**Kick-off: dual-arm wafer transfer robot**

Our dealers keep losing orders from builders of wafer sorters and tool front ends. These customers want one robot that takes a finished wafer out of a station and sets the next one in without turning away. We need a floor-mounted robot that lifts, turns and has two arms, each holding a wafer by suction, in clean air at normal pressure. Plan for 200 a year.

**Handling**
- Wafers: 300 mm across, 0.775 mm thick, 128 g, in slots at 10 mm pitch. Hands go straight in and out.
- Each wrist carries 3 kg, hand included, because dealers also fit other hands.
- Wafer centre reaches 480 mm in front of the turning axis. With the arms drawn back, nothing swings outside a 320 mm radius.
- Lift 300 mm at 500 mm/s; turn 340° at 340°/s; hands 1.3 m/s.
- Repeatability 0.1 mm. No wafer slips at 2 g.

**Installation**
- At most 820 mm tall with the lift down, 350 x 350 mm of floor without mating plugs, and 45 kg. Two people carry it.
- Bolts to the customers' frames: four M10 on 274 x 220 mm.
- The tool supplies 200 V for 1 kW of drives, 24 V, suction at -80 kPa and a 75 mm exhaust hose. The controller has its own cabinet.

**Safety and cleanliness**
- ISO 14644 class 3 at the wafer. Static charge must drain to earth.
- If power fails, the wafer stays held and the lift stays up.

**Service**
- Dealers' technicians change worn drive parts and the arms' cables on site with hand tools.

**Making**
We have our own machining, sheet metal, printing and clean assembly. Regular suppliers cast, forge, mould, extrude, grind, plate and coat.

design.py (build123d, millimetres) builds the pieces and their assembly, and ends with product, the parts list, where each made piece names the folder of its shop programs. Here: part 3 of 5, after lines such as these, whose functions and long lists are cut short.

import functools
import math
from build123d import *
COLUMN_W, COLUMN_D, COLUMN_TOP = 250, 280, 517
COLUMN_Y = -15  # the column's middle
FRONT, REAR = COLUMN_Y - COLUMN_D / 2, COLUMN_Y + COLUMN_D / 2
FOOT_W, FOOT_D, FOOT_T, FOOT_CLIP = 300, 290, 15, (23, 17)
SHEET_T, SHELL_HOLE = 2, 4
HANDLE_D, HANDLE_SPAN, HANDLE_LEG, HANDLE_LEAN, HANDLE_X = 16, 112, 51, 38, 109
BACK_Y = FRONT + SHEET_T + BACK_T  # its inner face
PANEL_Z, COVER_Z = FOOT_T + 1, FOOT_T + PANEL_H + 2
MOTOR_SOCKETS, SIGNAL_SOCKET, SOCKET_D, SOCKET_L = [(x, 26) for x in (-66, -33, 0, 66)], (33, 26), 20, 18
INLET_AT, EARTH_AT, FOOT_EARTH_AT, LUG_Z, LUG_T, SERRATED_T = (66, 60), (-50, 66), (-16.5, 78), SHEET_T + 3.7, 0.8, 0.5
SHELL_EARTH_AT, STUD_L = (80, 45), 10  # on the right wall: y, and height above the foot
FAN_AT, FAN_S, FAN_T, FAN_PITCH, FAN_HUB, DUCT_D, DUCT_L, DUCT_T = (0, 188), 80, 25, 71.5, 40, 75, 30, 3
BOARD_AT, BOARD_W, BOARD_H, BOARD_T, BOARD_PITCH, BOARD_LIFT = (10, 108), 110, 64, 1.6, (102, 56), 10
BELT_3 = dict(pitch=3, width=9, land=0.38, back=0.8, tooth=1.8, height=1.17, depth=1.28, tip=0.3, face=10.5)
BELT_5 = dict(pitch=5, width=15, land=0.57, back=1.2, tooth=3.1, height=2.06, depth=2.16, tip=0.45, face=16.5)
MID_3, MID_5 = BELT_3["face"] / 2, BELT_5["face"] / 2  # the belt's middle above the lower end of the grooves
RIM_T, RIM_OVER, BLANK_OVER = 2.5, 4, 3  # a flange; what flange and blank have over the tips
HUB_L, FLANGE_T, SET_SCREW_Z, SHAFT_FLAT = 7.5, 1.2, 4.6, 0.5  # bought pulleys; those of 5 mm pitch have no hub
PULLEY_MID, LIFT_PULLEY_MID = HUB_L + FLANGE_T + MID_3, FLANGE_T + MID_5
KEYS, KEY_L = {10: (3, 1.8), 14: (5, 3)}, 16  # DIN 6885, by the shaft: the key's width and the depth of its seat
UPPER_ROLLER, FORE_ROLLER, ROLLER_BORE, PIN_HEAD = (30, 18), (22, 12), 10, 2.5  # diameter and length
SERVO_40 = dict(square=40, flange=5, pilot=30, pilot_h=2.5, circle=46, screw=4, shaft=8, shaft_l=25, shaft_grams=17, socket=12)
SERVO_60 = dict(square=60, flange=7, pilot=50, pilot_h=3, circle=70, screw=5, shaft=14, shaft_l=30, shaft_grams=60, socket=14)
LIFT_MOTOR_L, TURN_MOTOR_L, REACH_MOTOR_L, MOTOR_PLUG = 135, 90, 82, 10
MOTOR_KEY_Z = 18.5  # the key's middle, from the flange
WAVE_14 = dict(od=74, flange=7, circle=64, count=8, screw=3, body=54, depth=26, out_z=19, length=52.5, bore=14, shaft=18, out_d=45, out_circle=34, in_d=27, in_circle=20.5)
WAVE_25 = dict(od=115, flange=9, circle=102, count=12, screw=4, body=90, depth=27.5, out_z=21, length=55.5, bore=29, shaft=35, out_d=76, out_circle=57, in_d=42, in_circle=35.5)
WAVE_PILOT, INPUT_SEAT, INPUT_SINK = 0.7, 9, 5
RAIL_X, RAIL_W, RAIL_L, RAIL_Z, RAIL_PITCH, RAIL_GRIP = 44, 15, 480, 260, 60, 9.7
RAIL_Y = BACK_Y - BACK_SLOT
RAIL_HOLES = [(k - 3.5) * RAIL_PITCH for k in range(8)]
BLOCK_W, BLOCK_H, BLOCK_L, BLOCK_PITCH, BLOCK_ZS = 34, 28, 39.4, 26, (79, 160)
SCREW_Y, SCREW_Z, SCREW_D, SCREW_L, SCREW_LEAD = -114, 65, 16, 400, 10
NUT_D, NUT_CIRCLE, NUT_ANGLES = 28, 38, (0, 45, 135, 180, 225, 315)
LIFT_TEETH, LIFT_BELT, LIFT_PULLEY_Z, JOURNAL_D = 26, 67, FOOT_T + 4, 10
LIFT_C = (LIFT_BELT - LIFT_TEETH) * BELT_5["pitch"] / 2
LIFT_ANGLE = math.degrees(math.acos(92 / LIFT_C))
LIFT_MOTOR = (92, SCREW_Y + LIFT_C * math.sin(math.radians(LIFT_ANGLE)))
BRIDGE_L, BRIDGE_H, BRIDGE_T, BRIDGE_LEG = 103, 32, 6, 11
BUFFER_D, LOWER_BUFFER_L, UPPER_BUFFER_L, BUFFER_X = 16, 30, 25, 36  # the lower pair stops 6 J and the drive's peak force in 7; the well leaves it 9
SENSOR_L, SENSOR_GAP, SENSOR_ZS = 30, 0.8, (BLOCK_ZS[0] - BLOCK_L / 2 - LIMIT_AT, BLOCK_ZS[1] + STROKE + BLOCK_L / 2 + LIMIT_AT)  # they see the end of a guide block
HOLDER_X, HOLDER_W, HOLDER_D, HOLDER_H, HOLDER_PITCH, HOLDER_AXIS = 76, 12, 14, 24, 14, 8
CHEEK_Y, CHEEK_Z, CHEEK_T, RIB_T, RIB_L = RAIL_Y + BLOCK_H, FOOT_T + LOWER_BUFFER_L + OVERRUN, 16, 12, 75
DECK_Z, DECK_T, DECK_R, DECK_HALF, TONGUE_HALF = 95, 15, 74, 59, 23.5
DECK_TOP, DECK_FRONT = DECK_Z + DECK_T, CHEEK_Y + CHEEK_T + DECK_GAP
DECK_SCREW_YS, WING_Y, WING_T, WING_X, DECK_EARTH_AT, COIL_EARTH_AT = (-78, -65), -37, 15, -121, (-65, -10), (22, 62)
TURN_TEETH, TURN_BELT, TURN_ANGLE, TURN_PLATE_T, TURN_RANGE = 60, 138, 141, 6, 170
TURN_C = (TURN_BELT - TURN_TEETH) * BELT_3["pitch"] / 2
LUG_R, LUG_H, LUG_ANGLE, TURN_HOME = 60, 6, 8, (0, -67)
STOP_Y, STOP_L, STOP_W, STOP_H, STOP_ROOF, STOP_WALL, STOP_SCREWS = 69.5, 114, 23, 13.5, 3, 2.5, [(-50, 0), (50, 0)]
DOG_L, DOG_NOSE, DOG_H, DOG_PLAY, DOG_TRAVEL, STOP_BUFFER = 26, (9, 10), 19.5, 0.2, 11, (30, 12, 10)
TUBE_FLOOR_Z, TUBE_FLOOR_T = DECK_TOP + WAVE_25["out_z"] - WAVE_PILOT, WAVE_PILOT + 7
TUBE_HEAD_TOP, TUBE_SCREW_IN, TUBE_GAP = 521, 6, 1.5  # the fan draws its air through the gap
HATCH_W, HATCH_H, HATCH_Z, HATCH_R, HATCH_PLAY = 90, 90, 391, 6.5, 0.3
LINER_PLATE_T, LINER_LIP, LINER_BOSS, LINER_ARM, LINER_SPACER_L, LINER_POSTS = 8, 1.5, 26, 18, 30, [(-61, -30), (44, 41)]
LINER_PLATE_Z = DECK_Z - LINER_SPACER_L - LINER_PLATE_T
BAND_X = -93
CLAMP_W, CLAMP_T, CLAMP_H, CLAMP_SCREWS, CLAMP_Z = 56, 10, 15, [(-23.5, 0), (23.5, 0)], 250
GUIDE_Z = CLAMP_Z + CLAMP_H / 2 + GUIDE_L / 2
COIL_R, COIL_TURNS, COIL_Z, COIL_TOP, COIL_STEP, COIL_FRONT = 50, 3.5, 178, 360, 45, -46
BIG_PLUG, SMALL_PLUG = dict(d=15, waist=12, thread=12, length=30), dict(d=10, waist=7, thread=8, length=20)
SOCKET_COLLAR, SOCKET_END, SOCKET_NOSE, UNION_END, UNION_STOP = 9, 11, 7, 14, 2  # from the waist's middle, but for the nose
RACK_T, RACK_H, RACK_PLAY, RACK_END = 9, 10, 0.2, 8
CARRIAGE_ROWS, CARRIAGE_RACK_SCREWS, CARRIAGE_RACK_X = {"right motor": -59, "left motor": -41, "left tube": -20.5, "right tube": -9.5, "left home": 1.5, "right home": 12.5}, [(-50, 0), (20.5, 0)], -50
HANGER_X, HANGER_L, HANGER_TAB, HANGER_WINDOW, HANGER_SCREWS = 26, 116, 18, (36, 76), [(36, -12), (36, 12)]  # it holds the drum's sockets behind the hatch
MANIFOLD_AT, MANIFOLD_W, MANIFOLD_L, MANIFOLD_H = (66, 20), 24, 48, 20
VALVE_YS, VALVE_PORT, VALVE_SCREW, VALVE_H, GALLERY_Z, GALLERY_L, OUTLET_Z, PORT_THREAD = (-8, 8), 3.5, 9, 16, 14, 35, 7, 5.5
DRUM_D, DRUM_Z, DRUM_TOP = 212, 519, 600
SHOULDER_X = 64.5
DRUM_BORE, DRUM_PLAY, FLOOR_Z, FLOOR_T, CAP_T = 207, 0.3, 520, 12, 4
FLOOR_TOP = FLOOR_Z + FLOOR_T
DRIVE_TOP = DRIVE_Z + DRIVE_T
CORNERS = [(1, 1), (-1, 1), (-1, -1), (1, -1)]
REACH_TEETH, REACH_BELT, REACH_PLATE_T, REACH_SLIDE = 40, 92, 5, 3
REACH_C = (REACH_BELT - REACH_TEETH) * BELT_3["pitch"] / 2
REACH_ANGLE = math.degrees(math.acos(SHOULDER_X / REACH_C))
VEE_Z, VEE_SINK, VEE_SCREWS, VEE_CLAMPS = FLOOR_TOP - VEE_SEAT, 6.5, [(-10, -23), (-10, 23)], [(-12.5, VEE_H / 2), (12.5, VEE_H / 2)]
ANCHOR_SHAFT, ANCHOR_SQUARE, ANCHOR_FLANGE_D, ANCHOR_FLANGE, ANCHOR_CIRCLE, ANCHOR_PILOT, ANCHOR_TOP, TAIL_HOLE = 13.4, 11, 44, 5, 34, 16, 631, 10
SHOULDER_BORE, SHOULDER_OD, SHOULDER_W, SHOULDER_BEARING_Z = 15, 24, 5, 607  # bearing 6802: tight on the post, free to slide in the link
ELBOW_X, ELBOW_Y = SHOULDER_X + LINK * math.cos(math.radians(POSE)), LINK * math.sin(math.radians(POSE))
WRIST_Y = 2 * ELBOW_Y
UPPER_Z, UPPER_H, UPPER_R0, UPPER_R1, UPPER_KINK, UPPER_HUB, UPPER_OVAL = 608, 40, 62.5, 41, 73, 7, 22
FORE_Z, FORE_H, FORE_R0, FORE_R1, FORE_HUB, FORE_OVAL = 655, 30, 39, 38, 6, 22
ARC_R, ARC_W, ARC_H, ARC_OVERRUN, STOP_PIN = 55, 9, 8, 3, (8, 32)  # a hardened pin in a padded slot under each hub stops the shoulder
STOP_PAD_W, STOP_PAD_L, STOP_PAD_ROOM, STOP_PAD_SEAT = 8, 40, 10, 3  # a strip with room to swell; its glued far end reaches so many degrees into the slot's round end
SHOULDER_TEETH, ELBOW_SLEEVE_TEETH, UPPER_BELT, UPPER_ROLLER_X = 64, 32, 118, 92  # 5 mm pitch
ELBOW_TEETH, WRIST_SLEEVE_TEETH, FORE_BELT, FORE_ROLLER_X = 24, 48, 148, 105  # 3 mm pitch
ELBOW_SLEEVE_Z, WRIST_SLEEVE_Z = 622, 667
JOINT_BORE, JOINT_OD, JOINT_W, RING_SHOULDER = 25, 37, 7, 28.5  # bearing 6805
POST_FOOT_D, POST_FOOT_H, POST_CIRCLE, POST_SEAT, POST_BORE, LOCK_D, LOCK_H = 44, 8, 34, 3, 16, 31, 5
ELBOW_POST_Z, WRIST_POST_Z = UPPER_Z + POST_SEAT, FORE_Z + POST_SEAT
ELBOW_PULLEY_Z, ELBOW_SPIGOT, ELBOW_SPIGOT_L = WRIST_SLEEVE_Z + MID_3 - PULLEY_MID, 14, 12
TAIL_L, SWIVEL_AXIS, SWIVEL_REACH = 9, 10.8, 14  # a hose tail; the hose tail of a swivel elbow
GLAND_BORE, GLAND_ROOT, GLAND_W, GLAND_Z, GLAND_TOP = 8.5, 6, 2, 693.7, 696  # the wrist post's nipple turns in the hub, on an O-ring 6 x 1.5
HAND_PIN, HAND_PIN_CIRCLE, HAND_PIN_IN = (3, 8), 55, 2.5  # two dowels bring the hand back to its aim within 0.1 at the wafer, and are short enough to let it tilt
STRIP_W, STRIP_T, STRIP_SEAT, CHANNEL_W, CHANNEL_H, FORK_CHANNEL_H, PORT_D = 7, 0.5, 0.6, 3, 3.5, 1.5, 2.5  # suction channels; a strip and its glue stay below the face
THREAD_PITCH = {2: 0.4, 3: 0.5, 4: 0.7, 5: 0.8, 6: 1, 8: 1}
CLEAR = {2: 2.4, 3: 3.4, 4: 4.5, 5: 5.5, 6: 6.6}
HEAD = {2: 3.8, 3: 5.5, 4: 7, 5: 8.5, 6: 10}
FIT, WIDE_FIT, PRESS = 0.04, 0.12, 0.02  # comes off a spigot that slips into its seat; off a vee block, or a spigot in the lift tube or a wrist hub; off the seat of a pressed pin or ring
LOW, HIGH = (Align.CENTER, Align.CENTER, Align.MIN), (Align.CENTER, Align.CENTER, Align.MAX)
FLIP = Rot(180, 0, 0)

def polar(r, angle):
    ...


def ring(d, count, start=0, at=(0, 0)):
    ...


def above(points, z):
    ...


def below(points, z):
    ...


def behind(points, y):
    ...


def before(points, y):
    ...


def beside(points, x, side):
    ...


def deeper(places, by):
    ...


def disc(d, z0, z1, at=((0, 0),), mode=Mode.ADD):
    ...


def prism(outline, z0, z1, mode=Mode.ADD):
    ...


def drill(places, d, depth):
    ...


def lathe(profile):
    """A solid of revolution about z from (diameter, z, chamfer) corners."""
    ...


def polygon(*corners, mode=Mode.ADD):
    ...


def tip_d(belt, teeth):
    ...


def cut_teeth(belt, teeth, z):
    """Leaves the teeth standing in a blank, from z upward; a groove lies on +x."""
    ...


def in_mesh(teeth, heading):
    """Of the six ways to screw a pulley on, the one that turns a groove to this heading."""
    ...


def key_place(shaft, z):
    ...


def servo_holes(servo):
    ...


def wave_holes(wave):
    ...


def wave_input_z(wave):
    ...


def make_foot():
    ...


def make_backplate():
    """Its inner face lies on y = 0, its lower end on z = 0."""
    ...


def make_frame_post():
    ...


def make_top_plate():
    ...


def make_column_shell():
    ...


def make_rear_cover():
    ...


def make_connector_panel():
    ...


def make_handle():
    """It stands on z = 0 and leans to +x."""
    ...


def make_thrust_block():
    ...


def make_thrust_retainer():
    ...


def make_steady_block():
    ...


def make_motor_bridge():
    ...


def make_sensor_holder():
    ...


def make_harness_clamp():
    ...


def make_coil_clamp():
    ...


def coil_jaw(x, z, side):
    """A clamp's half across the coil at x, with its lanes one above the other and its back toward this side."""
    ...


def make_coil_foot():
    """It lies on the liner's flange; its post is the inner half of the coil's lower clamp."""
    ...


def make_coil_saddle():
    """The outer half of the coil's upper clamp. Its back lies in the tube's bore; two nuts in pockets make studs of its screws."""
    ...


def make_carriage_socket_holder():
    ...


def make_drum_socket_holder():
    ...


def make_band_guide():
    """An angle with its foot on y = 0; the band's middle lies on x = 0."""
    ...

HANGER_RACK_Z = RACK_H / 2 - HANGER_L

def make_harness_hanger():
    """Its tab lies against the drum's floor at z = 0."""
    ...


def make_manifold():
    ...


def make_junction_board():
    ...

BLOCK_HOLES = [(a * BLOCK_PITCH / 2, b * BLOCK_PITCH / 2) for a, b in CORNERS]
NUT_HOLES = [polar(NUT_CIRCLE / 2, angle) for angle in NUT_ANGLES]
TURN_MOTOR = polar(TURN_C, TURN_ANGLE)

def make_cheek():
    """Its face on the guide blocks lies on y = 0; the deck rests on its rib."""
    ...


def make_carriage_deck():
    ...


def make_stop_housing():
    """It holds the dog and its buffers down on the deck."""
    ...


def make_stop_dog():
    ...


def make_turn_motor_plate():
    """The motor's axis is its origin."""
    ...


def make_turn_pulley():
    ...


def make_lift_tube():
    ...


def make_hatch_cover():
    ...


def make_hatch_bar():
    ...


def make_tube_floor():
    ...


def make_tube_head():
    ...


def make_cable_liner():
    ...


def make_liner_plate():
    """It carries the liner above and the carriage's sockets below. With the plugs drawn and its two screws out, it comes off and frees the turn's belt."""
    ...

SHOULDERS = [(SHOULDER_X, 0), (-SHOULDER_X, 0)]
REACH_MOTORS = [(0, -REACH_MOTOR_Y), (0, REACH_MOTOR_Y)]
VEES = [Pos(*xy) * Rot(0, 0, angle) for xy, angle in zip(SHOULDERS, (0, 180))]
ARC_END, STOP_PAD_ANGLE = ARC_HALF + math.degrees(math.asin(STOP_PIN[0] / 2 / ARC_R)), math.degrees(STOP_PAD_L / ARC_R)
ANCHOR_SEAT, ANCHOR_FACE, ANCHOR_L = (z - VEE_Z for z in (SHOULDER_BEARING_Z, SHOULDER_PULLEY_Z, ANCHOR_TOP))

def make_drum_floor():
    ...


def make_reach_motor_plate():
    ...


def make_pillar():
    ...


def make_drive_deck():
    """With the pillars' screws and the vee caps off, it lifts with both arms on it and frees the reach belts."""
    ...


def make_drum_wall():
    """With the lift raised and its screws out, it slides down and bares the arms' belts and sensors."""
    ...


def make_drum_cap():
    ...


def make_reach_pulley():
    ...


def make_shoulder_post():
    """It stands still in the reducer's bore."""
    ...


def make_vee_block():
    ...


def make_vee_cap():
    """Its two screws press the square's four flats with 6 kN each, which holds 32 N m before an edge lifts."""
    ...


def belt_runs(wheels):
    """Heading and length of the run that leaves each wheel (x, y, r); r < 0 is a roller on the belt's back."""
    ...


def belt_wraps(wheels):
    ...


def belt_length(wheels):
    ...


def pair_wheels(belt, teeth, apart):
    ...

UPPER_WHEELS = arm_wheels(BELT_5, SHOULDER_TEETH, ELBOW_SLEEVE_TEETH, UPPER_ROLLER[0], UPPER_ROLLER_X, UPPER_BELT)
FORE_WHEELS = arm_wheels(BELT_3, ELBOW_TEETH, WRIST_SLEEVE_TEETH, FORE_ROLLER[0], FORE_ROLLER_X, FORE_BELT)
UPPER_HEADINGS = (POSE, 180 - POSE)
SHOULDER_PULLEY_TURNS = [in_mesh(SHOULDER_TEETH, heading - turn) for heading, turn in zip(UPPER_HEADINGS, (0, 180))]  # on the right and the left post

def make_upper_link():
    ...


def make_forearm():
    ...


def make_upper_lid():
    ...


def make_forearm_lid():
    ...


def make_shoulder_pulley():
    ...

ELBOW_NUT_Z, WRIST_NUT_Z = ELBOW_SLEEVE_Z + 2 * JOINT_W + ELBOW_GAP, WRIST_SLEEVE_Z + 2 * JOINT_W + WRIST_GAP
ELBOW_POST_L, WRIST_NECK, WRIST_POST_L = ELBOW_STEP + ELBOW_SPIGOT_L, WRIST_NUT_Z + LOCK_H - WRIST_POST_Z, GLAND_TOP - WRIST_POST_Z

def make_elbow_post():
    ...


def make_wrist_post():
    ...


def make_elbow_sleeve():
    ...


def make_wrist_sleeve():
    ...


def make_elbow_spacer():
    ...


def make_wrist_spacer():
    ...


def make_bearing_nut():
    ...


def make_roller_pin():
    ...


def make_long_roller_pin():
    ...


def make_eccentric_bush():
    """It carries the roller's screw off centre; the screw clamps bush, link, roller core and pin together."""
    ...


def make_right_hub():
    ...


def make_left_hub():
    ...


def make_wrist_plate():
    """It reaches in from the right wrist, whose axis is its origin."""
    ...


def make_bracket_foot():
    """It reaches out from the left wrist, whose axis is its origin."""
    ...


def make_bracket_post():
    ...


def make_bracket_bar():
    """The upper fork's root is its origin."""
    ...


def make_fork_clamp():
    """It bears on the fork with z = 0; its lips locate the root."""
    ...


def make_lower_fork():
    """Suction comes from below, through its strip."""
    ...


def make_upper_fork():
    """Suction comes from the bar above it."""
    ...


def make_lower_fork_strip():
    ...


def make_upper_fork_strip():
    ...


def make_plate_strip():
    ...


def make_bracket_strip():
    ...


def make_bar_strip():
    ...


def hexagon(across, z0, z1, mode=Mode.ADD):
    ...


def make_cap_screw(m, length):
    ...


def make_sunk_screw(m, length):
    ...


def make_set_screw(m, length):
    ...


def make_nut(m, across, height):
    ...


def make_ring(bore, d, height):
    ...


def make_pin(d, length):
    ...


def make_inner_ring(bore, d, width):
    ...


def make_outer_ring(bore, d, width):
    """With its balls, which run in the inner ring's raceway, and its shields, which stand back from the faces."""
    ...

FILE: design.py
def make_circlip():
    with BuildPart() as clip:
        lathe([(9.6, 0), (13, 0), (13, 1), (9.6, 1)])
        Box(8, 2, 2, align=(Align.MIN, Align.CENTER, Align.CENTER), mode=Mode.SUBTRACT)
    return clip.part


def make_o_ring(bore, cord):
    with BuildPart() as seal:
        Torus((bore + cord) / 2, cord / 2)
    return seal.part


def make_key(width):
    with BuildPart() as key:
        with BuildSketch():
            SlotOverall(KEY_L, width)
        extrude(amount=width)
        chamfer(key.faces().sort_by(Axis.Z)[0].edges() + key.faces().sort_by(Axis.Z)[-1].edges(), 0.2)
    return key.part


def make_buffer(length):
    with BuildPart() as buffer:
        lathe([(0, -6), (4, -6, 0.4), (4, 0), (BUFFER_D, 0), (BUFFER_D, length, 1), (0, length)])
    return buffer.part


def make_stop_buffer():
    with BuildPart() as buffer:
        Box(*STOP_BUFFER, align=LOW)
    return buffer.part


def make_stop_pad():
    """A straight strip, as it lies bent in its slot."""
    with BuildPart() as pad:
        with BuildSketch(Plane.XZ):
            with Locations((ARC_R, ARC_H / 2)):
                Rectangle(STOP_PAD_W, ARC_H)
        revolve(axis=Axis.Z, revolution_arc=STOP_PAD_ANGLE)
    return pad.part


def make_servo_case(servo, length, side_plugs=()):
    """The flange's face lies on z = 0 and the shaft points up."""
    square = servo["square"]
    with BuildPart() as case:
        with BuildSketch() as body:
            Rectangle(square, square)
            chamfer(body.vertices(), square / 5)
            with Locations(*servo_holes(servo)):
                Circle(HEAD[servo["screw"]] / 2 + 0.8, mode=Mode.SUBTRACT)
        extrude(amount=-length)
        with BuildSketch():
            RectangleRounded(square, square, square / 12)
        extrude(amount=-servo["flange"])
        disc(servo["pilot"] - FIT, 0, servo["pilot_h"])
        drill(above([(0, 0)], servo["pilot_h"]), servo["shaft"] + 0.1, servo["pilot_h"] + 20.2)
        drill(above(servo_holes(servo), 0), CLEAR[servo["screw"]], servo["flange"])
        with Locations(*(before([(0, z - length) for z in side_plugs], -square / 2) or below([(0, 0)], -length))):
            Cylinder(servo["socket"] / 2, MOTOR_PLUG, align=LOW)
    return case.part


def flat(d, z0, z1):
    with Locations((d / 2 - SHAFT_FLAT, 0, z0)):
        Box(d, d, z1 - z0, align=(Align.MIN, Align.CENTER, Align.MIN), mode=Mode.SUBTRACT)


def keyseat(shaft, z):
    with BuildSketch(Plane(key_place(shaft, z))) as seat:
        SlotOverall(KEY_L, KEYS[shaft][0])
    extrude(seat.sketch, amount=shaft, mode=Mode.SUBTRACT)


def make_servo_shaft(servo):
    with BuildPart() as shaft:
        lathe([(0, -20), (servo["shaft"], -20), (servo["shaft"], servo["shaft_l"], 0.5), (0, servo["shaft_l"])])
        if servo["shaft"] in KEYS:
            keyseat(servo["shaft"], MOTOR_KEY_Z)
        else:
            flat(servo["shaft"], servo["pilot_h"] + 1, servo["shaft_l"])
    return shaft.part


def make_wave_housing(wave):
    top = wave["out_z"] - 1
    with BuildPart() as case:
        lathe([(wave["shaft"] + 0.9, -wave["depth"]), (wave["body"] - 0.02, -wave["depth"], 0.8), (wave["body"] - 0.02, 0), (wave["od"], 0), (wave["od"], wave["flange"]), (wave["body"], wave["flange"]),
               (wave["body"], top, 0.8), (wave["out_d"] + 0.9, top), (wave["out_d"] + 0.9, 2), (wave["shaft"] + 0.9, 2)])
        drill(above(wave_holes(wave), wave["flange"]), wave["screw"] + 0.5, wave["flange"])
    return case.part


def make_wave_output(wave):
    top, bore = wave["out_z"], wave["shaft"] + 0.9
    with BuildPart() as output:
        lathe([(bore, 2.3), (wave["out_d"] - FIT, 2.3), (wave["out_d"] - FIT, top, 0.2), (bore + 4, top), (bore + 4, top - 1), (bore, top - 1)])
        drill(above(ring(wave["out_circle"], wave["count"]), top), wave["screw"], 1.5 * wave["screw"])
    return output.part


def make_wave_input(wave):
    low, step = wave_input_z(wave), -wave["depth"] - 0.4
    with BuildPart() as shaft:
        lathe([(wave["bore"], low), (wave["in_d"] - FIT, low), (wave["in_d"] - FIT, step), (wave["shaft"], step), (wave["shaft"], wave["out_z"] + 1, 0.5), (wave["bore"], wave["out_z"] + 1)])
        drill(below(ring(wave["in_circle"], 6), low), 3, 4.5)
    return shaft.part


def make_ball_screw():
    """Its shoulder lies on z = 0; the ends are machined to order."""
    end, journal = LIFT_PULLEY_Z - SCREW_Z, LIFT_PULLEY_Z + 2 * LIFT_PULLEY_MID - SCREW_Z
    with BuildPart() as screw:
        lathe([(0, end), (JOURNAL_D, end, 0.5), (JOURNAL_D, journal), (12, journal), (12, 0), (SCREW_D, 0, 0.3), (SCREW_D, SCREW_L, 0.3), (10, SCREW_L), (10, SCREW_L + 8), (9.6, SCREW_L + 8), (9.6, SCREW_L + 9.1),
               (10, SCREW_L + 9.1), (10, SCREW_L + 11, 0.5), (0, SCREW_L + 11)])
        keyseat(JOURNAL_D, end + LIFT_PULLEY_MID)
    return screw.part


def make_ball_nut():
    with BuildPart() as nut:
        lathe([(SCREW_D, -10), (48, -10), (48, 0), (NUT_D - 0.02, 0), (NUT_D - 0.02, 47, 0.8), (SCREW_D, 47)])
        Box(48, 40, 120, mode=Mode.INTERSECT)
        drill(above(NUT_HOLES, 0), CLEAR[5], 10)
    return nut.part

def rail_section(play):
    half = [(RAIL_W / 2, 0), (RAIL_W / 2, 4), (5.5, 6), (5.5, 9), (RAIL_W / 2, 11), (RAIL_W / 2, 15 + play)]
    with BuildSketch() as section:
        polygon(*[(x + play, y) for x, y in half], *[(-x - play, y) for x, y in half[::-1]])
    return section.sketch


def make_rail():
    with BuildPart() as rail:
        prism(rail_section(0), -RAIL_L / 2, RAIL_L / 2)
        holes = behind([(0, z) for z in RAIL_HOLES], 15)
        drill(holes, CLEAR[4], 15)
        drill(holes, 7.5, 15 - RAIL_GRIP)
    return rail.part


def make_guide_block():
    with BuildPart() as block:
        with Locations((0, 4.3)):
            Box(BLOCK_W, BLOCK_H - 4.3, BLOCK_L, align=(Align.CENTER, Align.MIN, Align.CENTER))
            Box(BLOCK_W - 1, BLOCK_H - 5, 61.4, align=(Align.CENTER, Align.MIN, Align.CENTER))
        prism(rail_section(0.05), -31, 31, Mode.SUBTRACT)
        drill(behind(BLOCK_HOLES, BLOCK_H), 4, 5)
    return block.part


def set_screw_mouths(d, z):
    return [Rot(0, 0, angle) * Pos(d / 2, 0, z) * Rot(0, 90, 0) for angle in (0, 90)]


def set_screw_places(bore, z=SET_SCREW_Z, keyed=False):
    """One screw bears on the shaft's key or flat, the other on its round."""
    proud = KEYS[bore][0] - KEYS[bore][1] if keyed else -SHAFT_FLAT
    return [deeper([place], -4 - step)[0] for place, step in zip(set_screw_mouths(bore, z), (proud, 0))]


def pulley_screws(belt, teeth, hub):
    """The mouths of the set screws' threads: in the hub, or between the flanges where there is none."""
    return set_screw_mouths(hub, SET_SCREW_Z) if hub else set_screw_mouths(tip_d(belt, teeth), FLANGE_T + belt["face"] / 2)


def make_stock_pulley(belt, teeth, bore, hub, flanges, keyed):
    tip, low = tip_d(belt, teeth), FLANGE_T + HUB_L * bool(hub)
    blank, rim, high = tip + BLANK_OVER, tip + RIM_OVER, low + belt["face"]
    top = high + FLANGE_T * (flanges - 1)
    with BuildPart() as pulley:
        lathe([(bore, 0), *[(hub, 0), (hub, HUB_L)] * bool(hub), (rim, low - FLANGE_T), (rim, low), (blank, low), (blank, high), *[(rim, high), (rim, top)] * (flanges - 1), (bore, top)])
        cut_teeth(belt, teeth, low)
        drill(pulley_screws(belt, teeth, hub), 4, (hub or tip) / 2)
        if keyed:
            width, seat = KEYS[bore]
            Box(bore / 2 + width - seat + 0.2, width, top, align=(Align.MIN, Align.CENTER, Align.MIN), mode=Mode.SUBTRACT)
    return pulley.part


def make_belt(form, wheels, teeth):
    """It lies round its wheels, with a tooth on the axis at the first one; z = 0 is its middle. Its stretch lies in the free runs."""
    runs, wraps, length = belt_runs(wheels), belt_wraps(wheels), teeth * form["pitch"]
    slack = 1 - (belt_length(wheels) - length) / sum(run for _, run in runs)
    on_wheel = lambda wheel, heading, out: (wheel[0] + (wheel[2] + out) * math.sin(heading), wheel[1] - (wheel[2] + out) * math.cos(heading))

    def point(s, along, out):
        s = (s + wheels[0][2] * wraps[0] / 2) % length
        for wheel, wrap, (heading, run) in zip(wheels, wraps, runs):
            s -= wheel[2] * wrap
            if s <= run * slack:
                heading, along = heading + min(s, 0) / wheel[2], along + max(s, 0) / slack
                x, y = on_wheel(wheel, heading, out)
                return x + along * math.cos(heading), y + along * math.sin(heading)
            s -= run * slack

    r, centre = form["tooth"] / 2, form["height"] - form["tooth"] / 2
    tooth = [(-r - form["tip"] / 4, -0.02), *[(x, centre + y) for x, y in (polar(r, angle) for angle in (180, 120, 60, 0))], (r + form["tip"] / 4, -0.02)]
    with BuildPart() as belt:
        with BuildSketch():
            with BuildLine():
                for k, (wheel, wrap, (heading, _)) in enumerate(zip(wheels, wraps, runs)):
                    ThreePointArc(*(on_wheel(wheel, heading - wrap * part, form["back"]) for part in (1, 0.5, 0)))
                    Line(on_wheel(wheel, heading, form["back"]), on_wheel(wheels[(k + 1) % len(wheels)], heading, form["back"]))
            make_face()
            polygon(*[point(k * form["pitch"], along, -form["land"] - depth) for k in range(teeth) for along, depth in tooth], mode=Mode.SUBTRACT)
        extrude(amount=form["width"] / 2, both=True)
    return belt.part


def make_roller_core(d, length):
    with BuildPart() as core:
        lathe([(ROLLER_BORE, 0), (17, 0), (17, 0.7), (15, 0.7), (15, length - 0.7), (17, length - 0.7), (17, length), (ROLLER_BORE, length)])
    return core.part


def make_roller(d, length):
    with BuildPart() as roller:
        lathe([(15.1, 0.75), (d, 0.75, 0.3), (d, length - 0.75, 0.3), (15.1, length - 0.75)])
    return roller.part


def make_proximity_sensor():
    """Its sensing face lies on z = 0."""
    with BuildPart() as sensor:
        lathe([(0, -SENSOR_L), (5, -SENSOR_L, 0.5), (5, 0, 0.3), (0, 0)])
    return sensor.part


def make_valve():
    with BuildPart() as valve:
        Box(MANIFOLD_W, 10, VALVE_H, align=LOW)
        disc(10, VALVE_H, VALVE_H + 14)
        drill(above([(-VALVE_SCREW, 0), (VALVE_SCREW, 0)], VALVE_H), CLEAR[2], VALVE_H)
        drill(below([(-VALVE_PORT, 0), (VALVE_PORT, 0)], 0), PORT_D, 4)
    return valve.part


def make_port_part(d, length, tube=0):
    """A fitting, filter or sensor on an M5 port."""
    with BuildPart() as part:
        lathe([(0, -3.5), (5, -3.5, 0.4), (5, 0), (7, 0), (7, 4), (d, 4, 0.5), (d, length, 1), (0, length)])
        hexagon(8, 0, 4)
        drill(below([(0, 0)], -3.5), PORT_D, length + 3.5 if tube else 6)
        if tube:
            drill(above([(0, 0)], length), tube, 8)
    return part.part


def barb_profile(root, tip):
    return [(2.6, root), (2.6, tip - 3), (3.2, tip - 3), (2.4, tip), (1.8, tip)]


def make_hose_tail():
    with BuildPart() as tail:
        lathe([(1.8, -3.5), (6, -3.5, 0.4), (6, 0), (7, 0), (7, 3), *barb_profile(3, TAIL_L)])
        hexagon(8, 0, 3)
        disc(1.8, 0, 3, mode=Mode.SUBTRACT)
    return tail.part


def make_swivel_stud():
    low, high = SWIVEL_AXIS - 2.6, SWIVEL_AXIS + 2.6
    with BuildPart() as stud:
        lathe([(0, SWIVEL_AXIS + 1), (PORT_D, SWIVEL_AXIS + 1), (PORT_D, -4.5), (6, -4.5, 0.4), (6, 0), (9, 0), (9, low), (6, low), (6, high), (9, high), (9, high + 1, 0.3), (0, high + 1)])
        hexagon(3, high - 1, high + 1, Mode.SUBTRACT)
        drill(beside([(0, SWIVEL_AXIS)], 3, 1), 1.8, 6)
    return stud.part


def make_swivel_elbow():
    """It turns on the stud, with its hose tail along +x."""
    with BuildPart() as tail:
        lathe([(1.8, 4), (4.4, 4), (4.4, SWIVEL_REACH - 6), *barb_profile(SWIVEL_REACH - 6, SWIVEL_REACH)])
    with BuildPart() as elbow:
        lathe([(6.04, SWIVEL_AXIS - 2.5), (10, SWIVEL_AXIS - 2.5), (10, SWIVEL_AXIS + 2.5), (6.04, SWIVEL_AXIS + 2.5)])
        with Locations(*beside([(0, SWIVEL_AXIS)], 0, 1)):
            add(tail.part)
        drill(beside([(0, SWIVEL_AXIS)], 6, 1), 1.8, 6)
    return elbow.part


def make_panel_socket(pins):
    """Its flange bears on the panel at z = 0; the plug comes from +z and finds a key."""
    with BuildPart() as socket:
        lathe([(0, -SOCKET_L), (14, -SOCKET_L), (14, -10), (SOCKET_D, -10, 0.5), (SOCKET_D, 0), (26, 0), (26, 3), (18, 3), (18, 14, 0.5), (15, 14), (15, 4), (0, 4)])
        disc(1.2, 4, 11, ring(9, pins))
        with Locations((0, 7.3, 4)):
            Box(1.6, 1.4, 9, align=LOW)
    return socket.part


def make_bulkhead():
    with BuildPart() as union:
        lathe([(4, -16), (10, -16), (10, -12), (12, -12, 0.5), (12, 0), (13, 0), (13, 4), (10, 4), (10, 10), (4, 10), (4, 0), (3, 0), (3, -8), (4, -8)])
        hexagon(14, 0, 4)
        disc(4, 0, 4, mode=Mode.SUBTRACT)
    return union.part


def waisted(size, low, high):
    """The outside of a socket or union, from its lower to its upper end."""
    d, waist, z = size["d"], size["waist"], (RACK_H + RACK_PLAY) / 2
    return [(d, low, 1), (d, -z), (waist, -z), (waist, z), (d, z), (d, high, 0.5)]


def make_line_socket(size):
    """Its waist lies on z = 0; the plug comes from +z."""
    end = SOCKET_COLLAR + SOCKET_NOSE
    with BuildPart() as socket:
        lathe([(0, -SOCKET_END), *waisted(size, -SOCKET_END, SOCKET_COLLAR), (size["thread"], SOCKET_COLLAR), (size["thread"], end, 0.5), (0, end)])
    return socket.part


def make_line_plug(size):
    """The mouth of its coupling nut lies on z = 0."""
    d, length, room = size["d"], size["length"], SOCKET_NOSE + 1
    with BuildPart() as plug:
        lathe([(0, room), (size["thread"], room), (size["thread"], 0), (d, 0, 0.3), (d, room + 2, 0.3), (d - 2, room + 2), (d - 2, length, 1.5), (0, length)])
    return plug.part


def make_tube_union():
    with BuildPart() as union:
        lathe([(4, -UNION_END), *waisted(SMALL_PLUG, -UNION_END, UNION_END), (4, UNION_END), (4, UNION_STOP), (PORT_D, UNION_STOP), (PORT_D, -UNION_STOP), (4, -UNION_STOP)])
    return union.part


def make_earth_lug():
    with BuildPart() as lug:
        with BuildSketch():
            Circle(4)
            Rectangle(4, 14, align=(Align.CENTER, Align.MAX))
            Circle(2.15, mode=Mode.SUBTRACT)
        extrude(amount=LUG_T)
        with Locations(Pos(0, -7, 2) * Rot(90, 0, 0)):
            Cylinder(2, 7, align=LOW)
    return lug.part


def make_fan_frame():
    with BuildPart() as frame:
        with BuildSketch():
            RectangleRounded(FAN_S, FAN_S, 4)
            Circle(FAN_S / 2 - 1.5, mode=Mode.SUBTRACT)
        extrude(amount=FAN_T)
        disc(FAN_HUB, 0, 3)
        with PolarLocations(0, 3, 90):
            Box(FAN_S / 2 - 1, 3.8, 3, align=(Align.MIN, Align.CENTER, Align.MIN))
        drill(above([(a * FAN_PITCH / 2, b * FAN_PITCH / 2) for a, b in CORNERS], FAN_T), 4.3, FAN_T)
    return frame.part


def make_fan_rotor():
    with BuildPart() as rotor:
        disc(FAN_HUB, 3.2, FAN_T - 0.5)
        with Locations(*[Rot(0, 0, 360 * k / 7) * Pos(27, 0, 14) * Rot(40, 0, 0) for k in range(7)]):
            Box(19, 21, 1)
    return rotor.part


def make_duct_flange():
    with BuildPart() as flange:
        with BuildSketch():
            RectangleRounded(FAN_S, FAN_S, 4)
        extrude(amount=DUCT_T)
        disc(DUCT_D, DUCT_T, DUCT_L)
        disc(DUCT_D - 3, 0, DUCT_L, mode=Mode.SUBTRACT)
        drill(above([(a * FAN_PITCH / 2, b * FAN_PITCH / 2) for a, b in CORNERS], DUCT_T), CLEAR[4], DUCT_T)
    return flange.part


# ================================================================ Pieces

ALU, STRONG_ALU, SHEET, STEEL, TOUGH_STEEL = "aluminium 6061-T6", "aluminium 7075-T6", "aluminium 5052-H32", "stainless steel 303", "alloy steel 42CrMo4"
SATIN, BLACK = "aluminium", "black anodised aluminium"
MADE = {
    "Foot": (make_foot, ALU, SATIN), "Backplate": (make_backplate, ALU, SATIN), "Frame post": (make_frame_post, ALU, SATIN), "Top plate": (make_top_plate, ALU, SATIN),
    "Column shell": (make_column_shell, SHEET, SATIN), "Rear cover": (make_rear_cover, SHEET, SATIN), "Connector panel": (make_connector_panel, SHEET, SATIN), "Handle": (make_handle, "stainless steel 304", "stainless steel"),
    "Thrust block": (make_thrust_block, ALU, SATIN), "Thrust retainer": (make_thrust_retainer, "stainless steel 304", "stainless steel"), "Steady block": (make_steady_block, ALU, SATIN),
    "Motor bridge": (make_motor_bridge, ALU, SATIN), "Sensor holder": (make_sensor_holder, ALU, SATIN), "Harness clamp": (make_harness_clamp, "PA12", "grey plastic"),
    "Band guide": (make_band_guide, "aluminium 6063-T6", SATIN), "Harness hanger": (make_harness_hanger, SHEET, SATIN), "Manifold": (make_manifold, ALU, SATIN), "Junction board": (make_junction_board, "FR4", "green plastic"),
    "Cheek": (make_cheek, ALU, SATIN), "Carriage deck": (make_carriage_deck, ALU, SATIN), "Turn motor plate": (make_turn_motor_plate, ALU, SATIN), "Turn pulley": (make_turn_pulley, ALU, SATIN),
    "Stop housing": (make_stop_housing, ALU, SATIN), "Stop dog": (make_stop_dog, TOUGH_STEEL, "nickel"),
    "Lift tube": (make_lift_tube, ALU, SATIN), "Tube floor": (make_tube_floor, ALU, SATIN), "Tube head": (make_tube_head, ALU, SATIN), "Cable liner": (make_cable_liner, ALU, SATIN),
    "Drum floor": (make_drum_floor, ALU, SATIN), "Reach motor plate": (make_reach_motor_plate, ALU, SATIN), "Pillar": (make_pillar, ALU, SATIN), "Drive deck": (make_drive_deck, ALU, SATIN),
    "Drum wall": (make_drum_wall, ALU, SATIN), "Drum cap": (make_drum_cap, ALU, SATIN), "Reach pulley": (make_reach_pulley, ALU, SATIN),
    "Shoulder post": (make_shoulder_post, TOUGH_STEEL, "nickel"), "Vee block": (make_vee_block, TOUGH_STEEL, "nickel"), "Vee cap": (make_vee_cap, TOUGH_STEEL, "nickel"),
    "Upper link": (make_upper_link, ALU, SATIN), "Upper lid": (make_upper_lid, ALU, SATIN), "Forearm": (make_forearm, ALU, SATIN), "Forearm lid": (make_forearm_lid, ALU, SATIN),
    "Shoulder pulley": (make_shoulder_pulley, ALU, SATIN), "Elbow post": (make_elbow_post, STEEL, "stainless steel"), "Wrist post": (make_wrist_post, STEEL, "stainless steel"),
    "Elbow sleeve": (make_elbow_sleeve, ALU, SATIN), "Wrist sleeve": (make_wrist_sleeve, ALU, SATIN), "Bearing nut": (make_bearing_nut, STEEL, "stainless steel"), "Eccentric bush": (make_eccentric_bush, STEEL, "stainless steel"),
    "Roller pin": (make_roller_pin, STEEL, "stainless steel"), "Long roller pin": (make_long_roller_pin, STEEL, "stainless steel"),
    "Elbow spacer": (make_elbow_spacer, STEEL, "stainless steel"), "Wrist spacer": (make_wrist_spacer, STEEL, "stainless steel"),
    "Right hub": (make_right_hub, ALU, SATIN), "Left hub": (make_left_hub, ALU, SATIN), "Wrist plate": (make_wrist_plate, ALU, SATIN), "Bracket foot": (make_bracket_foot, ALU, SATIN),
    "Bracket post": (make_bracket_post, ALU, SATIN), "Bracket bar": (make_bracket_bar, ALU, SATIN), "Fork clamp": (make_fork_clamp, ALU, SATIN),
    "Lower fork": (make_lower_fork, STRONG_ALU, "black paint"), "Upper fork": (make_upper_fork, STRONG_ALU, "black paint"), "Lower fork strip": (make_lower_fork_strip, SHEET, BLACK), "Upper fork strip": (make_upper_fork_strip, SHEET, BLACK),
    "Plate strip": (make_plate_strip, SHEET, SATIN), "Bracket strip": (make_bracket_strip, SHEET, SATIN), "Bar strip": (make_bar_strip, SHEET, SATIN),
    "Hatch cover": (make_hatch_cover, SHEET, SATIN), "Hatch bar": (make_hatch_bar, SHEET, SATIN), "Liner plate": (make_liner_plate, ALU, SATIN),
    "Coil foot": (make_coil_foot, "PA12", "grey plastic"), "Coil clamp": (make_coil_clamp, "PA12", "grey plastic"), "Coil saddle": (make_coil_saddle, "PA12", "grey plastic"),
    "Carriage socket holder": (make_carriage_socket_holder, "PA12", "grey plastic"), "Drum socket holder": (make_drum_socket_holder, "PA12", "grey plastic"),
}
# Faces that are masked from the coat, besides fits and threads. The strips are glued with epoxy, metal to metal; 1150 mm2 hold a fork's strip with 2 kN.
# A wafer's charge drains through the fork's conductive coat and then from bare face to bare face: fork, hand, hub, sleeves, bearings, posts and links, down to the drum's earth lug.
BARE = {
    **dict.fromkeys(["Lower fork", "Upper fork"], ["the strip's seat and the channel", "both faces of the root"]),
    **dict.fromkeys(["Lower fork strip", "Upper fork strip", "Plate strip", "Bracket strip", "Bar strip"], ["the glued face"]),
    "Fork clamp": ["the face on the fork", "the countersinks"],
    "Wrist plate": ["the strip's seat", "the face under the fork", "the face on the hub", "the countersinks"],
    "Bracket bar": ["the strip's seat", "the face over the fork", "the face on the post", "the countersinks"],
    "Bracket post": ["both ends"],
    "Bracket foot": ["the strip's seat", "the face under the post", "the face on the hub", "the countersinks"],
    **dict.fromkeys(["Right hub", "Left hub"], ["the pad", "the sleeve's recess", "the floors of the slots"]),
    **dict.fromkeys(["Wrist sleeve", "Elbow sleeve"], ["the upper end", "the bearings' seats"]),
    "Forearm": ["the wrist post's seat", "the sleeve's recess"],
    "Upper link": ["the elbow post's seat", "the seats of the reducer and the bearing"],
    "Drum floor": ["the vee blocks' seats", "the faces under the hanger and the motor plates"],
    **dict.fromkeys(["Harness hanger", "Carriage deck", "Foot", "Column shell", "Connector panel"], ["both faces round each earth point"]),
    **dict.fromkeys(["Lift tube", "Tube floor", "Tube head"], ["the seats of the tube's ends"]),
}


def thread(male, d, pitch, place, depth):
    return {"male": male, "d": d, "pitch": pitch, "from": list(place.position), "to": list((place * Pos(0, 0, -depth)).position)}


def tapped(places, m, depth):
    return [thread(False, m, THREAD_PITCH[m], place, depth) for place in places]


def male(d, pitch, top, length):
    return [thread(True, d, pitch, Pos(0, 0, top), length)]


def stock(name, make, *sizes, finish="stainless steel", **more):
    return functools.partial(make, *sizes), {"bought": name, "finish": finish, **more}


def unit(name, material, finish, grams, make, *sizes, **more):
    return stock(name, make, *sizes, finish=finish, material=material, grams=grams, **more)


def servo_pieces(label, name, servo, length, grams, side_plugs=(), **more):
    shaft = servo["shaft_grams"]
    return {f"{label} motor": unit(name, "aluminium", "black paint", grams - shaft, make_servo_case, servo, length, side_plugs, **more), f"{label} motor shaft": unit(name, "steel", "bright steel", shaft, make_servo_shaft, servo)}


def wave_pieces(label, name, wave, grams):
    outputs = tapped(above(ring(wave["out_circle"], wave["count"]), wave["out_z"]), wave["screw"], 1.5 * wave["screw"])
    return {f"{label} reducer": unit(name, "alloy steel", "grey steel", grams[0], make_wave_housing, wave),
            f"{label} reducer output": unit(name, "bearing steel", "bright steel", grams[1], make_wave_output, wave, threads=outputs),
            f"{label} reducer input": unit(name, "alloy steel", "bright steel", grams[2], make_wave_input, wave, threads=tapped(below(ring(wave["in_circle"], 6), wave_input_z(wave)), 3, 4.5))}


def bearing_pieces(label, name, *sizes):
    return {f"{label} inner ring": stock(name, make_inner_ring, *sizes, finish="bright steel"), f"{label} outer ring": stock(name, make_outer_ring, *sizes, finish="bright steel")}


def pulley_piece(belt, teeth, bore, hub, grams, flanges=2, keyed=False):
    name = f"timing pulley round-tooth {belt['pitch']} mm, zero-backlash grooves, {teeth} teeth, {belt['width']} mm belt, bore {bore}" + " with keyway" * keyed + ", one flange" * (flanges == 1)
    threads = tapped(pulley_screws(belt, teeth, hub), 4, ((hub or tip_d(belt, teeth)) - bore) / 2)
    return unit(name, "aluminium", SATIN, grams, make_stock_pulley, belt, teeth, bore, hub, flanges, keyed, threads=threads)


def belt_piece(belt, wheels, teeth, body="neoprene", cords="glass"):
    name = f"timing belt round-tooth {belt['pitch']} mm, {belt['width']} wide, endless, {teeth * belt['pitch']} long, {teeth} teeth, {body} with {cords} cords"
    return unit(name, f"{body} rubber", "black rubber", round(teeth * belt["width"] * belt["pitch"] ** 2 / 1350), make_belt, belt, wheels, teeth, flexible=True)


def roller_pieces(label, size, grams):
    name = f"belt roller with two ball rows {ROLLER_BORE} x {size[0]} x {size[1]}"
    return {f"{label} core": unit(name, "bearing steel", "bright steel", grams[0], make_roller_core, *size), label: unit(name, "bearing steel", "bright steel", grams[1], make_roller, *size)}


def connector_pieces(label, rating, size, grams):
    m = size["thread"]
    return {f"{label} line socket": unit(f"keyed in-line socket M{m} x 1, {rating}", "brass", "nickel", grams[0], make_line_socket, size, threads=male(m, 1, SOCKET_COLLAR + SOCKET_NOSE, SOCKET_NOSE)),
            f"{label} plug": unit(f"keyed cable plug with coupling nut M{m} x 1, {rating}", "brass", "nickel", grams[1], make_line_plug, size, threads=[thread(False, m, 1, FLIP, SOCKET_NOSE + 1)])}


def key_piece(width, grams):
    return unit(f"parallel key DIN6885 A {width} x {width} x {KEY_L}, steel C45", "steel C45", "bright steel", grams, make_key, width)


def buffer_piece(length, grams):
    return unit(f"urethane buffer {BUFFER_D} x {length}, 95 Shore A, with stud M4", "rubber", "black rubber", grams, make_buffer, length, threads=male(4, 0.7, 0, 6))


BALL_SCREW, GUIDE = "ball screw and nut 16 x 10, thread 400 long, 10.8 kN", "profile rail and carriage 15, standard, 480 long, 11.4 kN"
FAN, SWIVEL, M5_PORT = "axial fan 80 x 80 x 25, 24 V 6 W, 120 m3/h", "rotary elbow M6 for vacuum, sealed, with hose tail for tube 4 x 2.5", male(5, 0.8, 0, 3.5)
BOUGHT = {
    **{f"Screw M{m}x{n}": stock(f"ISO4762 M{m}x{n}", make_cap_screw, m, n) for m, lengths in {2: [20], 3: [6, 8, 10, 12, 20], 4: [10, 12, 16, 20, 25, 30, 35], 5: [12, 16, 20, 30, 40, 50, 60], 6: [20, 25]}.items() for n in lengths},
    **{f"Sunk screw M{m}x{n}": stock(f"ISO10642 M{m}x{n}", make_sunk_screw, m, n) for m, lengths in {3: [8, 12], 4: [8, 10, 16, 20, 25, 35, 40], 6: [25]}.items() for n in lengths},
    "Earth stud": stock("ISO4762 M4x12", make_cap_screw, 4, 12), "Shell stud": stock(f"STUD M4x{STUD_L}", make_pin, 4, STUD_L),
    "Set screw": stock("ISO4026 M4x4", make_set_screw, 4, 4), "Jack screw": stock("ISO4026 M3x6", make_set_screw, 3, 6), "Port plug": stock("ISO4026 M3x3", make_set_screw, 3, 3, finish="blackened steel"),
    "Nut M4": stock("ISO4032 M4", make_nut, 4, 7, 3.2), "Nut M5 fine": stock("ISO4035 M5x0.5", make_nut, 5, 8, 2.5), "Nut M12 fine": stock("ISO4035 M12x1", make_nut, 12, 18, 6),
    "Washer M3": stock("ISO7089 M3", make_ring, 3.2, 7, 0.5), "Washer M4": stock("ISO7089 M4", make_ring, 4.3, 9, 0.8), "Washer M5": stock("ISO7089 M5", make_ring, 5.3, 10, 1),
    "Dowel": stock("ISO2338 5x16", make_pin, 5, 16), "Home pin": stock("ISO2338 4x8", make_pin, 4, 8, finish="bright steel"), "Pulley dowel": stock("ISO2338 4x8", make_pin, 4, 8, finish="bright steel"),
    "Fork pin": stock("ISO2338 3x6", make_pin, 3, 6), "Hand pin": stock("ISO2338 3x8", make_pin, *HAND_PIN),
    "Stop pin": unit("hardened dowel pin 8 m6 x 32, steel, ISO 8734", "hardened steel, 60 HRC", "ground steel", 12.6, make_pin, *STOP_PIN),
    "Standoff": stock("STANDOFF M3x10", make_ring, 3, 4.2, BOARD_LIFT),
    "O-ring": stock("ORING 4x1", make_o_ring, 4, 1, finish="black rubber", material="rubber FKM"), "Wrist seal": stock("ORING 6x1.5", make_o_ring, GLAND_ROOT, 1.5, finish="black rubber", material="rubber FKM"),
    "Screw key": key_piece(KEYS[JOURNAL_D][0], 1.1), "Motor key": key_piece(KEYS[SERVO_60["shaft"]][0], 2.9),
    "Circlip": unit("external circlip DIN 471 10 x 1", "spring steel", "blackened steel", 0.4, make_circlip, flexible=True),
    "Cap spacer": unit("aluminium spacer 4.3 x 8 x 11", "aluminium", SATIN, 1, make_ring, 4.3, 8, DRUM_TOP - CAP_T - DRIVE_TOP),
    "Liner spacer": unit("aluminium spacer 5.3 x 10 x 30", "aluminium", SATIN, 4.6, make_ring, 5.3, 10, LINER_SPACER_L),
    "Lower buffer": buffer_piece(LOWER_BUFFER_L, 10), "Upper buffer": buffer_piece(UPPER_BUFFER_L, 9),
    "Stop buffer": unit("urethane block 30 x 12 x 10, 95 Shore A", "rubber", "black rubber", 4, make_stop_buffer),
    "Stop pad": unit("urethane strip 8 x 8, 40 long, 95 Shore A", "rubber", "black rubber", 2.9, make_stop_pad),
    **servo_pieces("Lift", "AC servo motor 400 W 200 V, 1.27 N m, 3000 rpm, absolute encoder, spring-applied brake 24 V", SERVO_60, LIFT_MOTOR_L, 1700, (14, 38)),
    **servo_pieces("Turn", "AC servo motor 400 W 200 V, 1.27 N m, 3000 rpm, absolute encoder", SERVO_60, TURN_MOTOR_L, 1200, (14,)),
    **servo_pieces("Reach", "AC servo motor 100 W 200 V, 0.32 N m, 3000 rpm, absolute encoder", SERVO_40, REACH_MOTOR_L, 450, threads=male(SERVO_40["socket"], 1, -REACH_MOTOR_L, MOTOR_PLUG)),
    **wave_pieces("Turn", "strain wave reducer, hollow unit 25, 50 to 1, 39 N m, bore 29", WAVE_25, (1490, 420, 150)),
    **wave_pieces("Reach", "strain wave reducer, hollow unit 14, 80 to 1, 7.8 N m, bore 14", WAVE_14, (483, 142, 74)),
    "Ball screw": unit(BALL_SCREW, "bearing steel", "bright steel", 620, make_ball_screw, threads=male(SCREW_D, SCREW_LEAD, SCREW_L, SCREW_L) + male(12, 1, -15.5, 11.5)),
    "Ball nut": unit(BALL_SCREW, "bearing steel", "grey steel", 241, make_ball_nut, threads=[thread(False, SCREW_D, SCREW_LEAD, Pos(0, 0, 47), 57)]),
    "Rail": unit(GUIDE, "bearing steel", "ground steel", 696, make_rail), "Guide block": unit(GUIDE, "bearing steel", "ground steel", 180, make_guide_block, threads=tapped(behind(BLOCK_HOLES, BLOCK_H), 4, 5)),
    **bearing_pieces("Thrust bearing", "angular contact ball bearing 7001, 12 x 28 x 8", 12, 28, 8), **bearing_pieces("Steady bearing", "BEARING 6000", 10, 26, 8),
    **bearing_pieces("Shoulder bearing", "BEARING 6802", SHOULDER_BORE, SHOULDER_OD, SHOULDER_W), **bearing_pieces("Joint bearing", "BEARING 6805", JOINT_BORE, JOINT_OD, JOINT_W),
    "Screw pulley": pulley_piece(BELT_5, LIFT_TEETH, JOURNAL_D, 0, 57, keyed=True),
    "Lift motor pulley": pulley_piece(BELT_5, LIFT_TEETH, 14, 0, 49, flanges=1, keyed=True),  # it comes down through the bridge with its motor, open end first into the belt
    "Turn motor pulley": pulley_piece(BELT_3, TURN_TEETH, 14, 30, 95, keyed=True), "Reach motor pulley": pulley_piece(BELT_3, REACH_TEETH, 8, 20, 44),
    "Elbow pulley": pulley_piece(BELT_3, ELBOW_TEETH, ELBOW_SPIGOT, 22, 12, flanges=1),  # the belt slides on from above
    "Lift belt": belt_piece(BELT_5, pair_wheels(BELT_5, LIFT_TEETH, LIFT_C), LIFT_BELT),  # it pulls 185 N at the motor's peak torque, and may pull 450
    "Turn belt": belt_piece(BELT_3, pair_wheels(BELT_3, TURN_TEETH, TURN_C), TURN_BELT), "Reach belt": belt_piece(BELT_3, pair_wheels(BELT_3, REACH_TEETH, REACH_C), REACH_BELT),
    "Upper belt": belt_piece(BELT_5, UPPER_WHEELS, UPPER_BELT, "polyurethane", "aramid"),  # it pulls 153 N at the shoulder's rated torque and 452 at its peak, and may pull 660
    "Forearm belt": belt_piece(BELT_3, FORE_WHEELS, FORE_BELT, "polyurethane", "aramid"),
    **roller_pieces("Roller", FORE_ROLLER, (9, 13)), **roller_pieces("Long roller", UPPER_ROLLER, (14, 55)),
    "Position sensor": unit("inductive proximity sensor M5 x 0.5, 24 V, PNP, 1.5 mm", "stainless steel", "stainless steel", 4, make_proximity_sensor, threads=male(5, 0.5, 0, SENSOR_L)),
    "Suction valve": unit("3/2 solenoid valve for vacuum, normally open, 10 wide, 24 V 1 W, with gasket", "PBT", "white plastic", 15, make_valve),
    "Vacuum filter": unit("vacuum filter M5, push-in 4", "polycarbonate", "white plastic", 6, make_port_part, 12, 30, 4, threads=M5_PORT),
    "Vacuum sensor": unit("vacuum sensor M5, 24 V, 0 to -101 kPa", "stainless steel", "black plastic", 8, make_port_part, 12, 24, threads=M5_PORT),
    "Inlet fitting": unit("push-in fitting M5, tube 4", "brass", "nickel", 4, make_port_part, 9, 16, 4, threads=M5_PORT),
    "Hose tail": unit("hose tail M6 for tube 4 x 2.5", "brass", "nickel", 2, make_hose_tail, threads=male(6, 1, 0, 3.5)),
    "Swivel stud": unit(SWIVEL, "brass", "nickel", 6, make_swivel_stud, threads=male(6, 1, 0, 4.5)), "Swivel elbow": unit(SWIVEL, "brass", "nickel", 3, make_swivel_elbow),
    "Vacuum inlet": unit("push-in bulkhead union M12 x 1, tube 4", "brass", "nickel", 14, make_bulkhead, threads=male(12, 1, 0, 12)),
    "Motor socket": unit("hybrid panel socket M20, power 250 V 14 A with earth, and encoder", "zinc", "nickel", 35, make_panel_socket, 8, threads=male(SOCKET_D, 1.5, 0, 10)),
    "Signal socket": unit("panel socket M20, 14 pins, 24 V 3 A", "zinc", "nickel", 35, make_panel_socket, 14, threads=male(SOCKET_D, 1.5, 0, 10)),
    **connector_pieces("Motor", "hybrid, screened, power 250 V 4 A with earth, and encoder", BIG_PLUG, (16, 15)),
    **connector_pieces("Sensor", "3 pins, 24 V 3 A", SMALL_PLUG, (6, 4)), **connector_pieces("Earth", "one pole, 16 A", SMALL_PLUG, (7, 5)),
    "Tube union": unit("push-in straight union for vacuum, tube 4", "PBT", "white plastic", 3, make_tube_union),
    "Socket nut": unit("lock nut M20 x 1.5", "brass", "nickel", 7, make_nut, SOCKET_D, 24, 4, threads=[thread(False, SOCKET_D, 1.5, Pos(0, 0, 4), 4)]),
    "Lock washer": unit("serrated lock washer DIN 6798 A 4.3", "spring steel", "zinc steel", 0.2, make_ring, 4.3, 8, SERRATED_T),
    "Earth lug": unit("crimp ring terminal M4, 1.5 mm2", "copper", "tin", 1, make_earth_lug),
    "Fan frame": unit(FAN, "PBT", "black plastic", 62, make_fan_frame), "Fan rotor": unit(FAN, "PBT", "dark grey plastic", 48, make_fan_rotor),
    "Duct flange": unit("duct flange for fan 80 x 80, hose 75", "ABS", "black plastic", 17, make_duct_flange),  # a hose takes the column's air to the machine's exhaust
}
M25 = lambda is_male, z: {"threads": [thread(is_male, JOINT_BORE, 1, Pos(0, 0, z + LOCK_H), LOCK_H - 0.5 * is_male)]}

PLANNED_THREADS = {"Elbow post": M25(True, ELBOW_NUT_Z - ELBOW_POST_Z), "Wrist post": M25(True, WRIST_NUT_Z - WRIST_POST_Z), "Bearing nut": M25(False, 0),
                   "Carriage deck": {"threads": [thread(False, 5, 0.5, Pos(*TURN_HOME, DECK_T), DECK_T)]},
                   "Sensor holder": {"threads": [thread(False, 5, 0.5, beside([(HOLDER_AXIS, 0)], HOLDER_W / 2, 1)[0], HOLDER_W)]}}


@functools.cache
def shape(name):
    return (MADE.get(name) or BOUGHT[name])[0]()


# ================================================================ Where the pieces stand

def at(z, xy=(0, 0), angle=0):
    return Pos(*xy, z) * Rot(0, 0, angle)


SIDES = ("right", "left")
PANEL = Location(Plane((0, REAR + SHEET_T, PANEL_Z), (1, 0, 0), (0, -1, 0)))  # its z points into the column
COVER = Pos(0, 0, COVER_Z - PANEL_Z) * PANEL
BOARD = PANEL * at(BOARD_LIFT, BOARD_AT)
STRAP_LUG, SHELL_STUD = PANEL * at(LUG_Z + LUG_T, EARTH_AT, 90), at(FOOT_T) * beside([SHELL_EARTH_AT], COLUMN_W / 2, -1)[0]
FOOT_EARTH, SHELL_EARTH = at(FOOT_T, FOOT_EARTH_AT), SHELL_STUD * at(SHEET_T)
DECK_EARTH, COIL_EARTH, DRUM_EARTH = below([DECK_EARTH_AT, COIL_EARTH_AT], DECK_Z) + below(HANGER_SCREWS[:1], TUBE_HEAD_TOP - SHEET_T)
FOOT_LUGS, SHELL_LUGS, DECK_LUGS, COIL_LUGS, DRUM_LUGS = ([point * at(SERRATED_T + k * LUG_T, angle=angle) for k, angle in enumerate(angles)]
                                                          for point, angles in ((FOOT_EARTH, (180, 90, -90)), (SHELL_EARTH, (-90,)), (DECK_EARTH, (-90,)), (COIL_EARTH, (-90,)), (DRUM_EARTH, (90,))))
SCREW = at(SCREW_Z, (0, SCREW_Y))
BRIDGE, MANIFOLD = at(FOOT_T, LIFT_MOTOR), at(FOOT_T, MANIFOLD_AT)
LIFT_SHAFT_ANGLE = LIFT_ANGLE + 1.5 * 360 / LIFT_TEETH  # both set screws face the open side of the bridge
LIFT_PULLEYS = [at(LIFT_PULLEY_Z, (0, SCREW_Y), LIFT_ANGLE), at(LIFT_PULLEY_Z + 2 * LIFT_PULLEY_MID, LIFT_MOTOR, LIFT_SHAFT_ANGLE) * FLIP]
LIFT_SHAFT, TURN_SHAFT = BRIDGE * at(BRIDGE_H, angle=LIFT_SHAFT_ANGLE) * FLIP, at(DECK_Z, TURN_MOTOR, TURN_ANGLE) * FLIP
RAILS = [Pos(x, RAIL_Y, RAIL_Z) for x in (-RAIL_X, RAIL_X)]
CHEEKS = [Pos(x, CHEEK_Y, CHEEK_Z) for x in (-RAIL_X, RAIL_X)]
HOLDERS = [Pos(HOLDER_X, BACK_Y, z) for z in SENSOR_ZS]
HANDLES = [at(COLUMN_TOP, (HANDLE_X, COLUMN_Y)), at(COLUMN_TOP, (-HANDLE_X, COLUMN_Y), 180)]
FIXED_CLAMP, MOVING_CLAMP = Pos(BAND_X, BACK_Y + CLAMP_T, CLAMP_Z), Pos(BAND_X, WING_Y - CLAMP_T, DECK_Z + DECK_T / 2)
LOWER_JAW, UPPER_JAW, HATCH = coil_jaw(COIL_R, COIL_Z, 1), coil_jaw(-COIL_R, COIL_TOP, 1), at(HATCH_Z)
CARRIAGE_RACK = Location(Plane((CARRIAGE_RACK_X, 0, LINER_PLATE_Z - RACK_T), (0, 1, 0), (1, 0, 0)))  # its plugs point to the liner
DRUM_RACK = Location(Plane((HANGER_X - RACK_T, 0, TUBE_HEAD_TOP + HANGER_RACK_Z), (0, 1, 0), (0, 0, -1)))  # its plugs point down
GUIDES = [Pos(BAND_X, BACK_Y, GUIDE_Z) * Rot(0, angle, 0) for angle in (0, 180)]
STOP = at(DECK_TOP, (0, STOP_Y))
TURN_INPUT_Z, REACH_INPUT_Z = DECK_TOP + wave_input_z(WAVE_25) - INPUT_SEAT, DRIVE_TOP + wave_input_z(WAVE_14) - INPUT_SEAT
TURN_INPUT = at(TURN_INPUT_Z, angle=TURN_ANGLE)
TURN_PULLEY = at(TURN_INPUT_Z + MID_3 + PULLEY_MID, TURN_MOTOR, TURN_ANGLE) * FLIP
TURN_SENSOR_Z, LIFT_SENSOR_X, HOME_SENSOR_Z = TUBE_FLOOR_Z - LUG_H - SENSOR_GAP, RAIL_X + BLOCK_W / 2 + SENSOR_GAP, UPPER_Z - UPPER_HUB - SENSOR_GAP
REACH_TURNS = (180 + REACH_ANGLE, REACH_ANGLE)
REDUCERS = above(SHOULDERS, DRIVE_TOP)
REACH_INPUTS = [at(REACH_INPUT_Z, xy, angle) for xy, angle in zip(SHOULDERS, REACH_TURNS)]
REACH_FACES = above(REACH_MOTORS, FLOOR_TOP)
REACH_PLUGS = below(REACH_MOTORS, FLOOR_TOP - REACH_MOTOR_L - MOTOR_PLUG + SOCKET_NOSE)
REACH_SHAFTS = [at(FLOOR_TOP, xy, angle) for xy, angle in zip(REACH_MOTORS, REACH_TURNS)]
REACH_PULLEY = Pos(0, 0, REACH_INPUT_Z + MID_3 - PULLEY_MID - FLOOR_TOP)
ANCHORS = [vee * at(VEE_Z) for vee in VEES]
SHOULDER_PULLEYS = [anchor * at(ANCHOR_FACE, angle=turn) for anchor, turn in zip(ANCHORS, SHOULDER_PULLEY_TURNS)]
ELBOWS, WRISTS = [(ELBOW_X, ELBOW_Y), (-ELBOW_X, ELBOW_Y)], [(SHOULDER_X, WRIST_Y), (-SHOULDER_X, WRIST_Y)]
UPPERS = [at(UPPER_Z, xy, angle) for xy, angle in zip(SHOULDERS, UPPER_HEADINGS)]
FORES = [at(FORE_Z, xy, angle) for xy, angle in zip(ELBOWS, UPPER_HEADINGS[::-1])]
ELBOW_SLEEVES = [fore * at(ELBOW_SLEEVE_Z - FORE_Z, angle=in_mesh(ELBOW_SLEEVE_TEETH, 2 * heading - 180)) for fore, heading in zip(FORES, UPPER_HEADINGS)]
SHOULDER_SWIVEL, ELBOW_SWIVEL = at(ANCHOR_TOP - UPPER_Z), at(ELBOW_POST_Z + ELBOW_POST_L - FORE_Z)  # in the frame of the link that they feed
HANDS = above(WRISTS, 0)
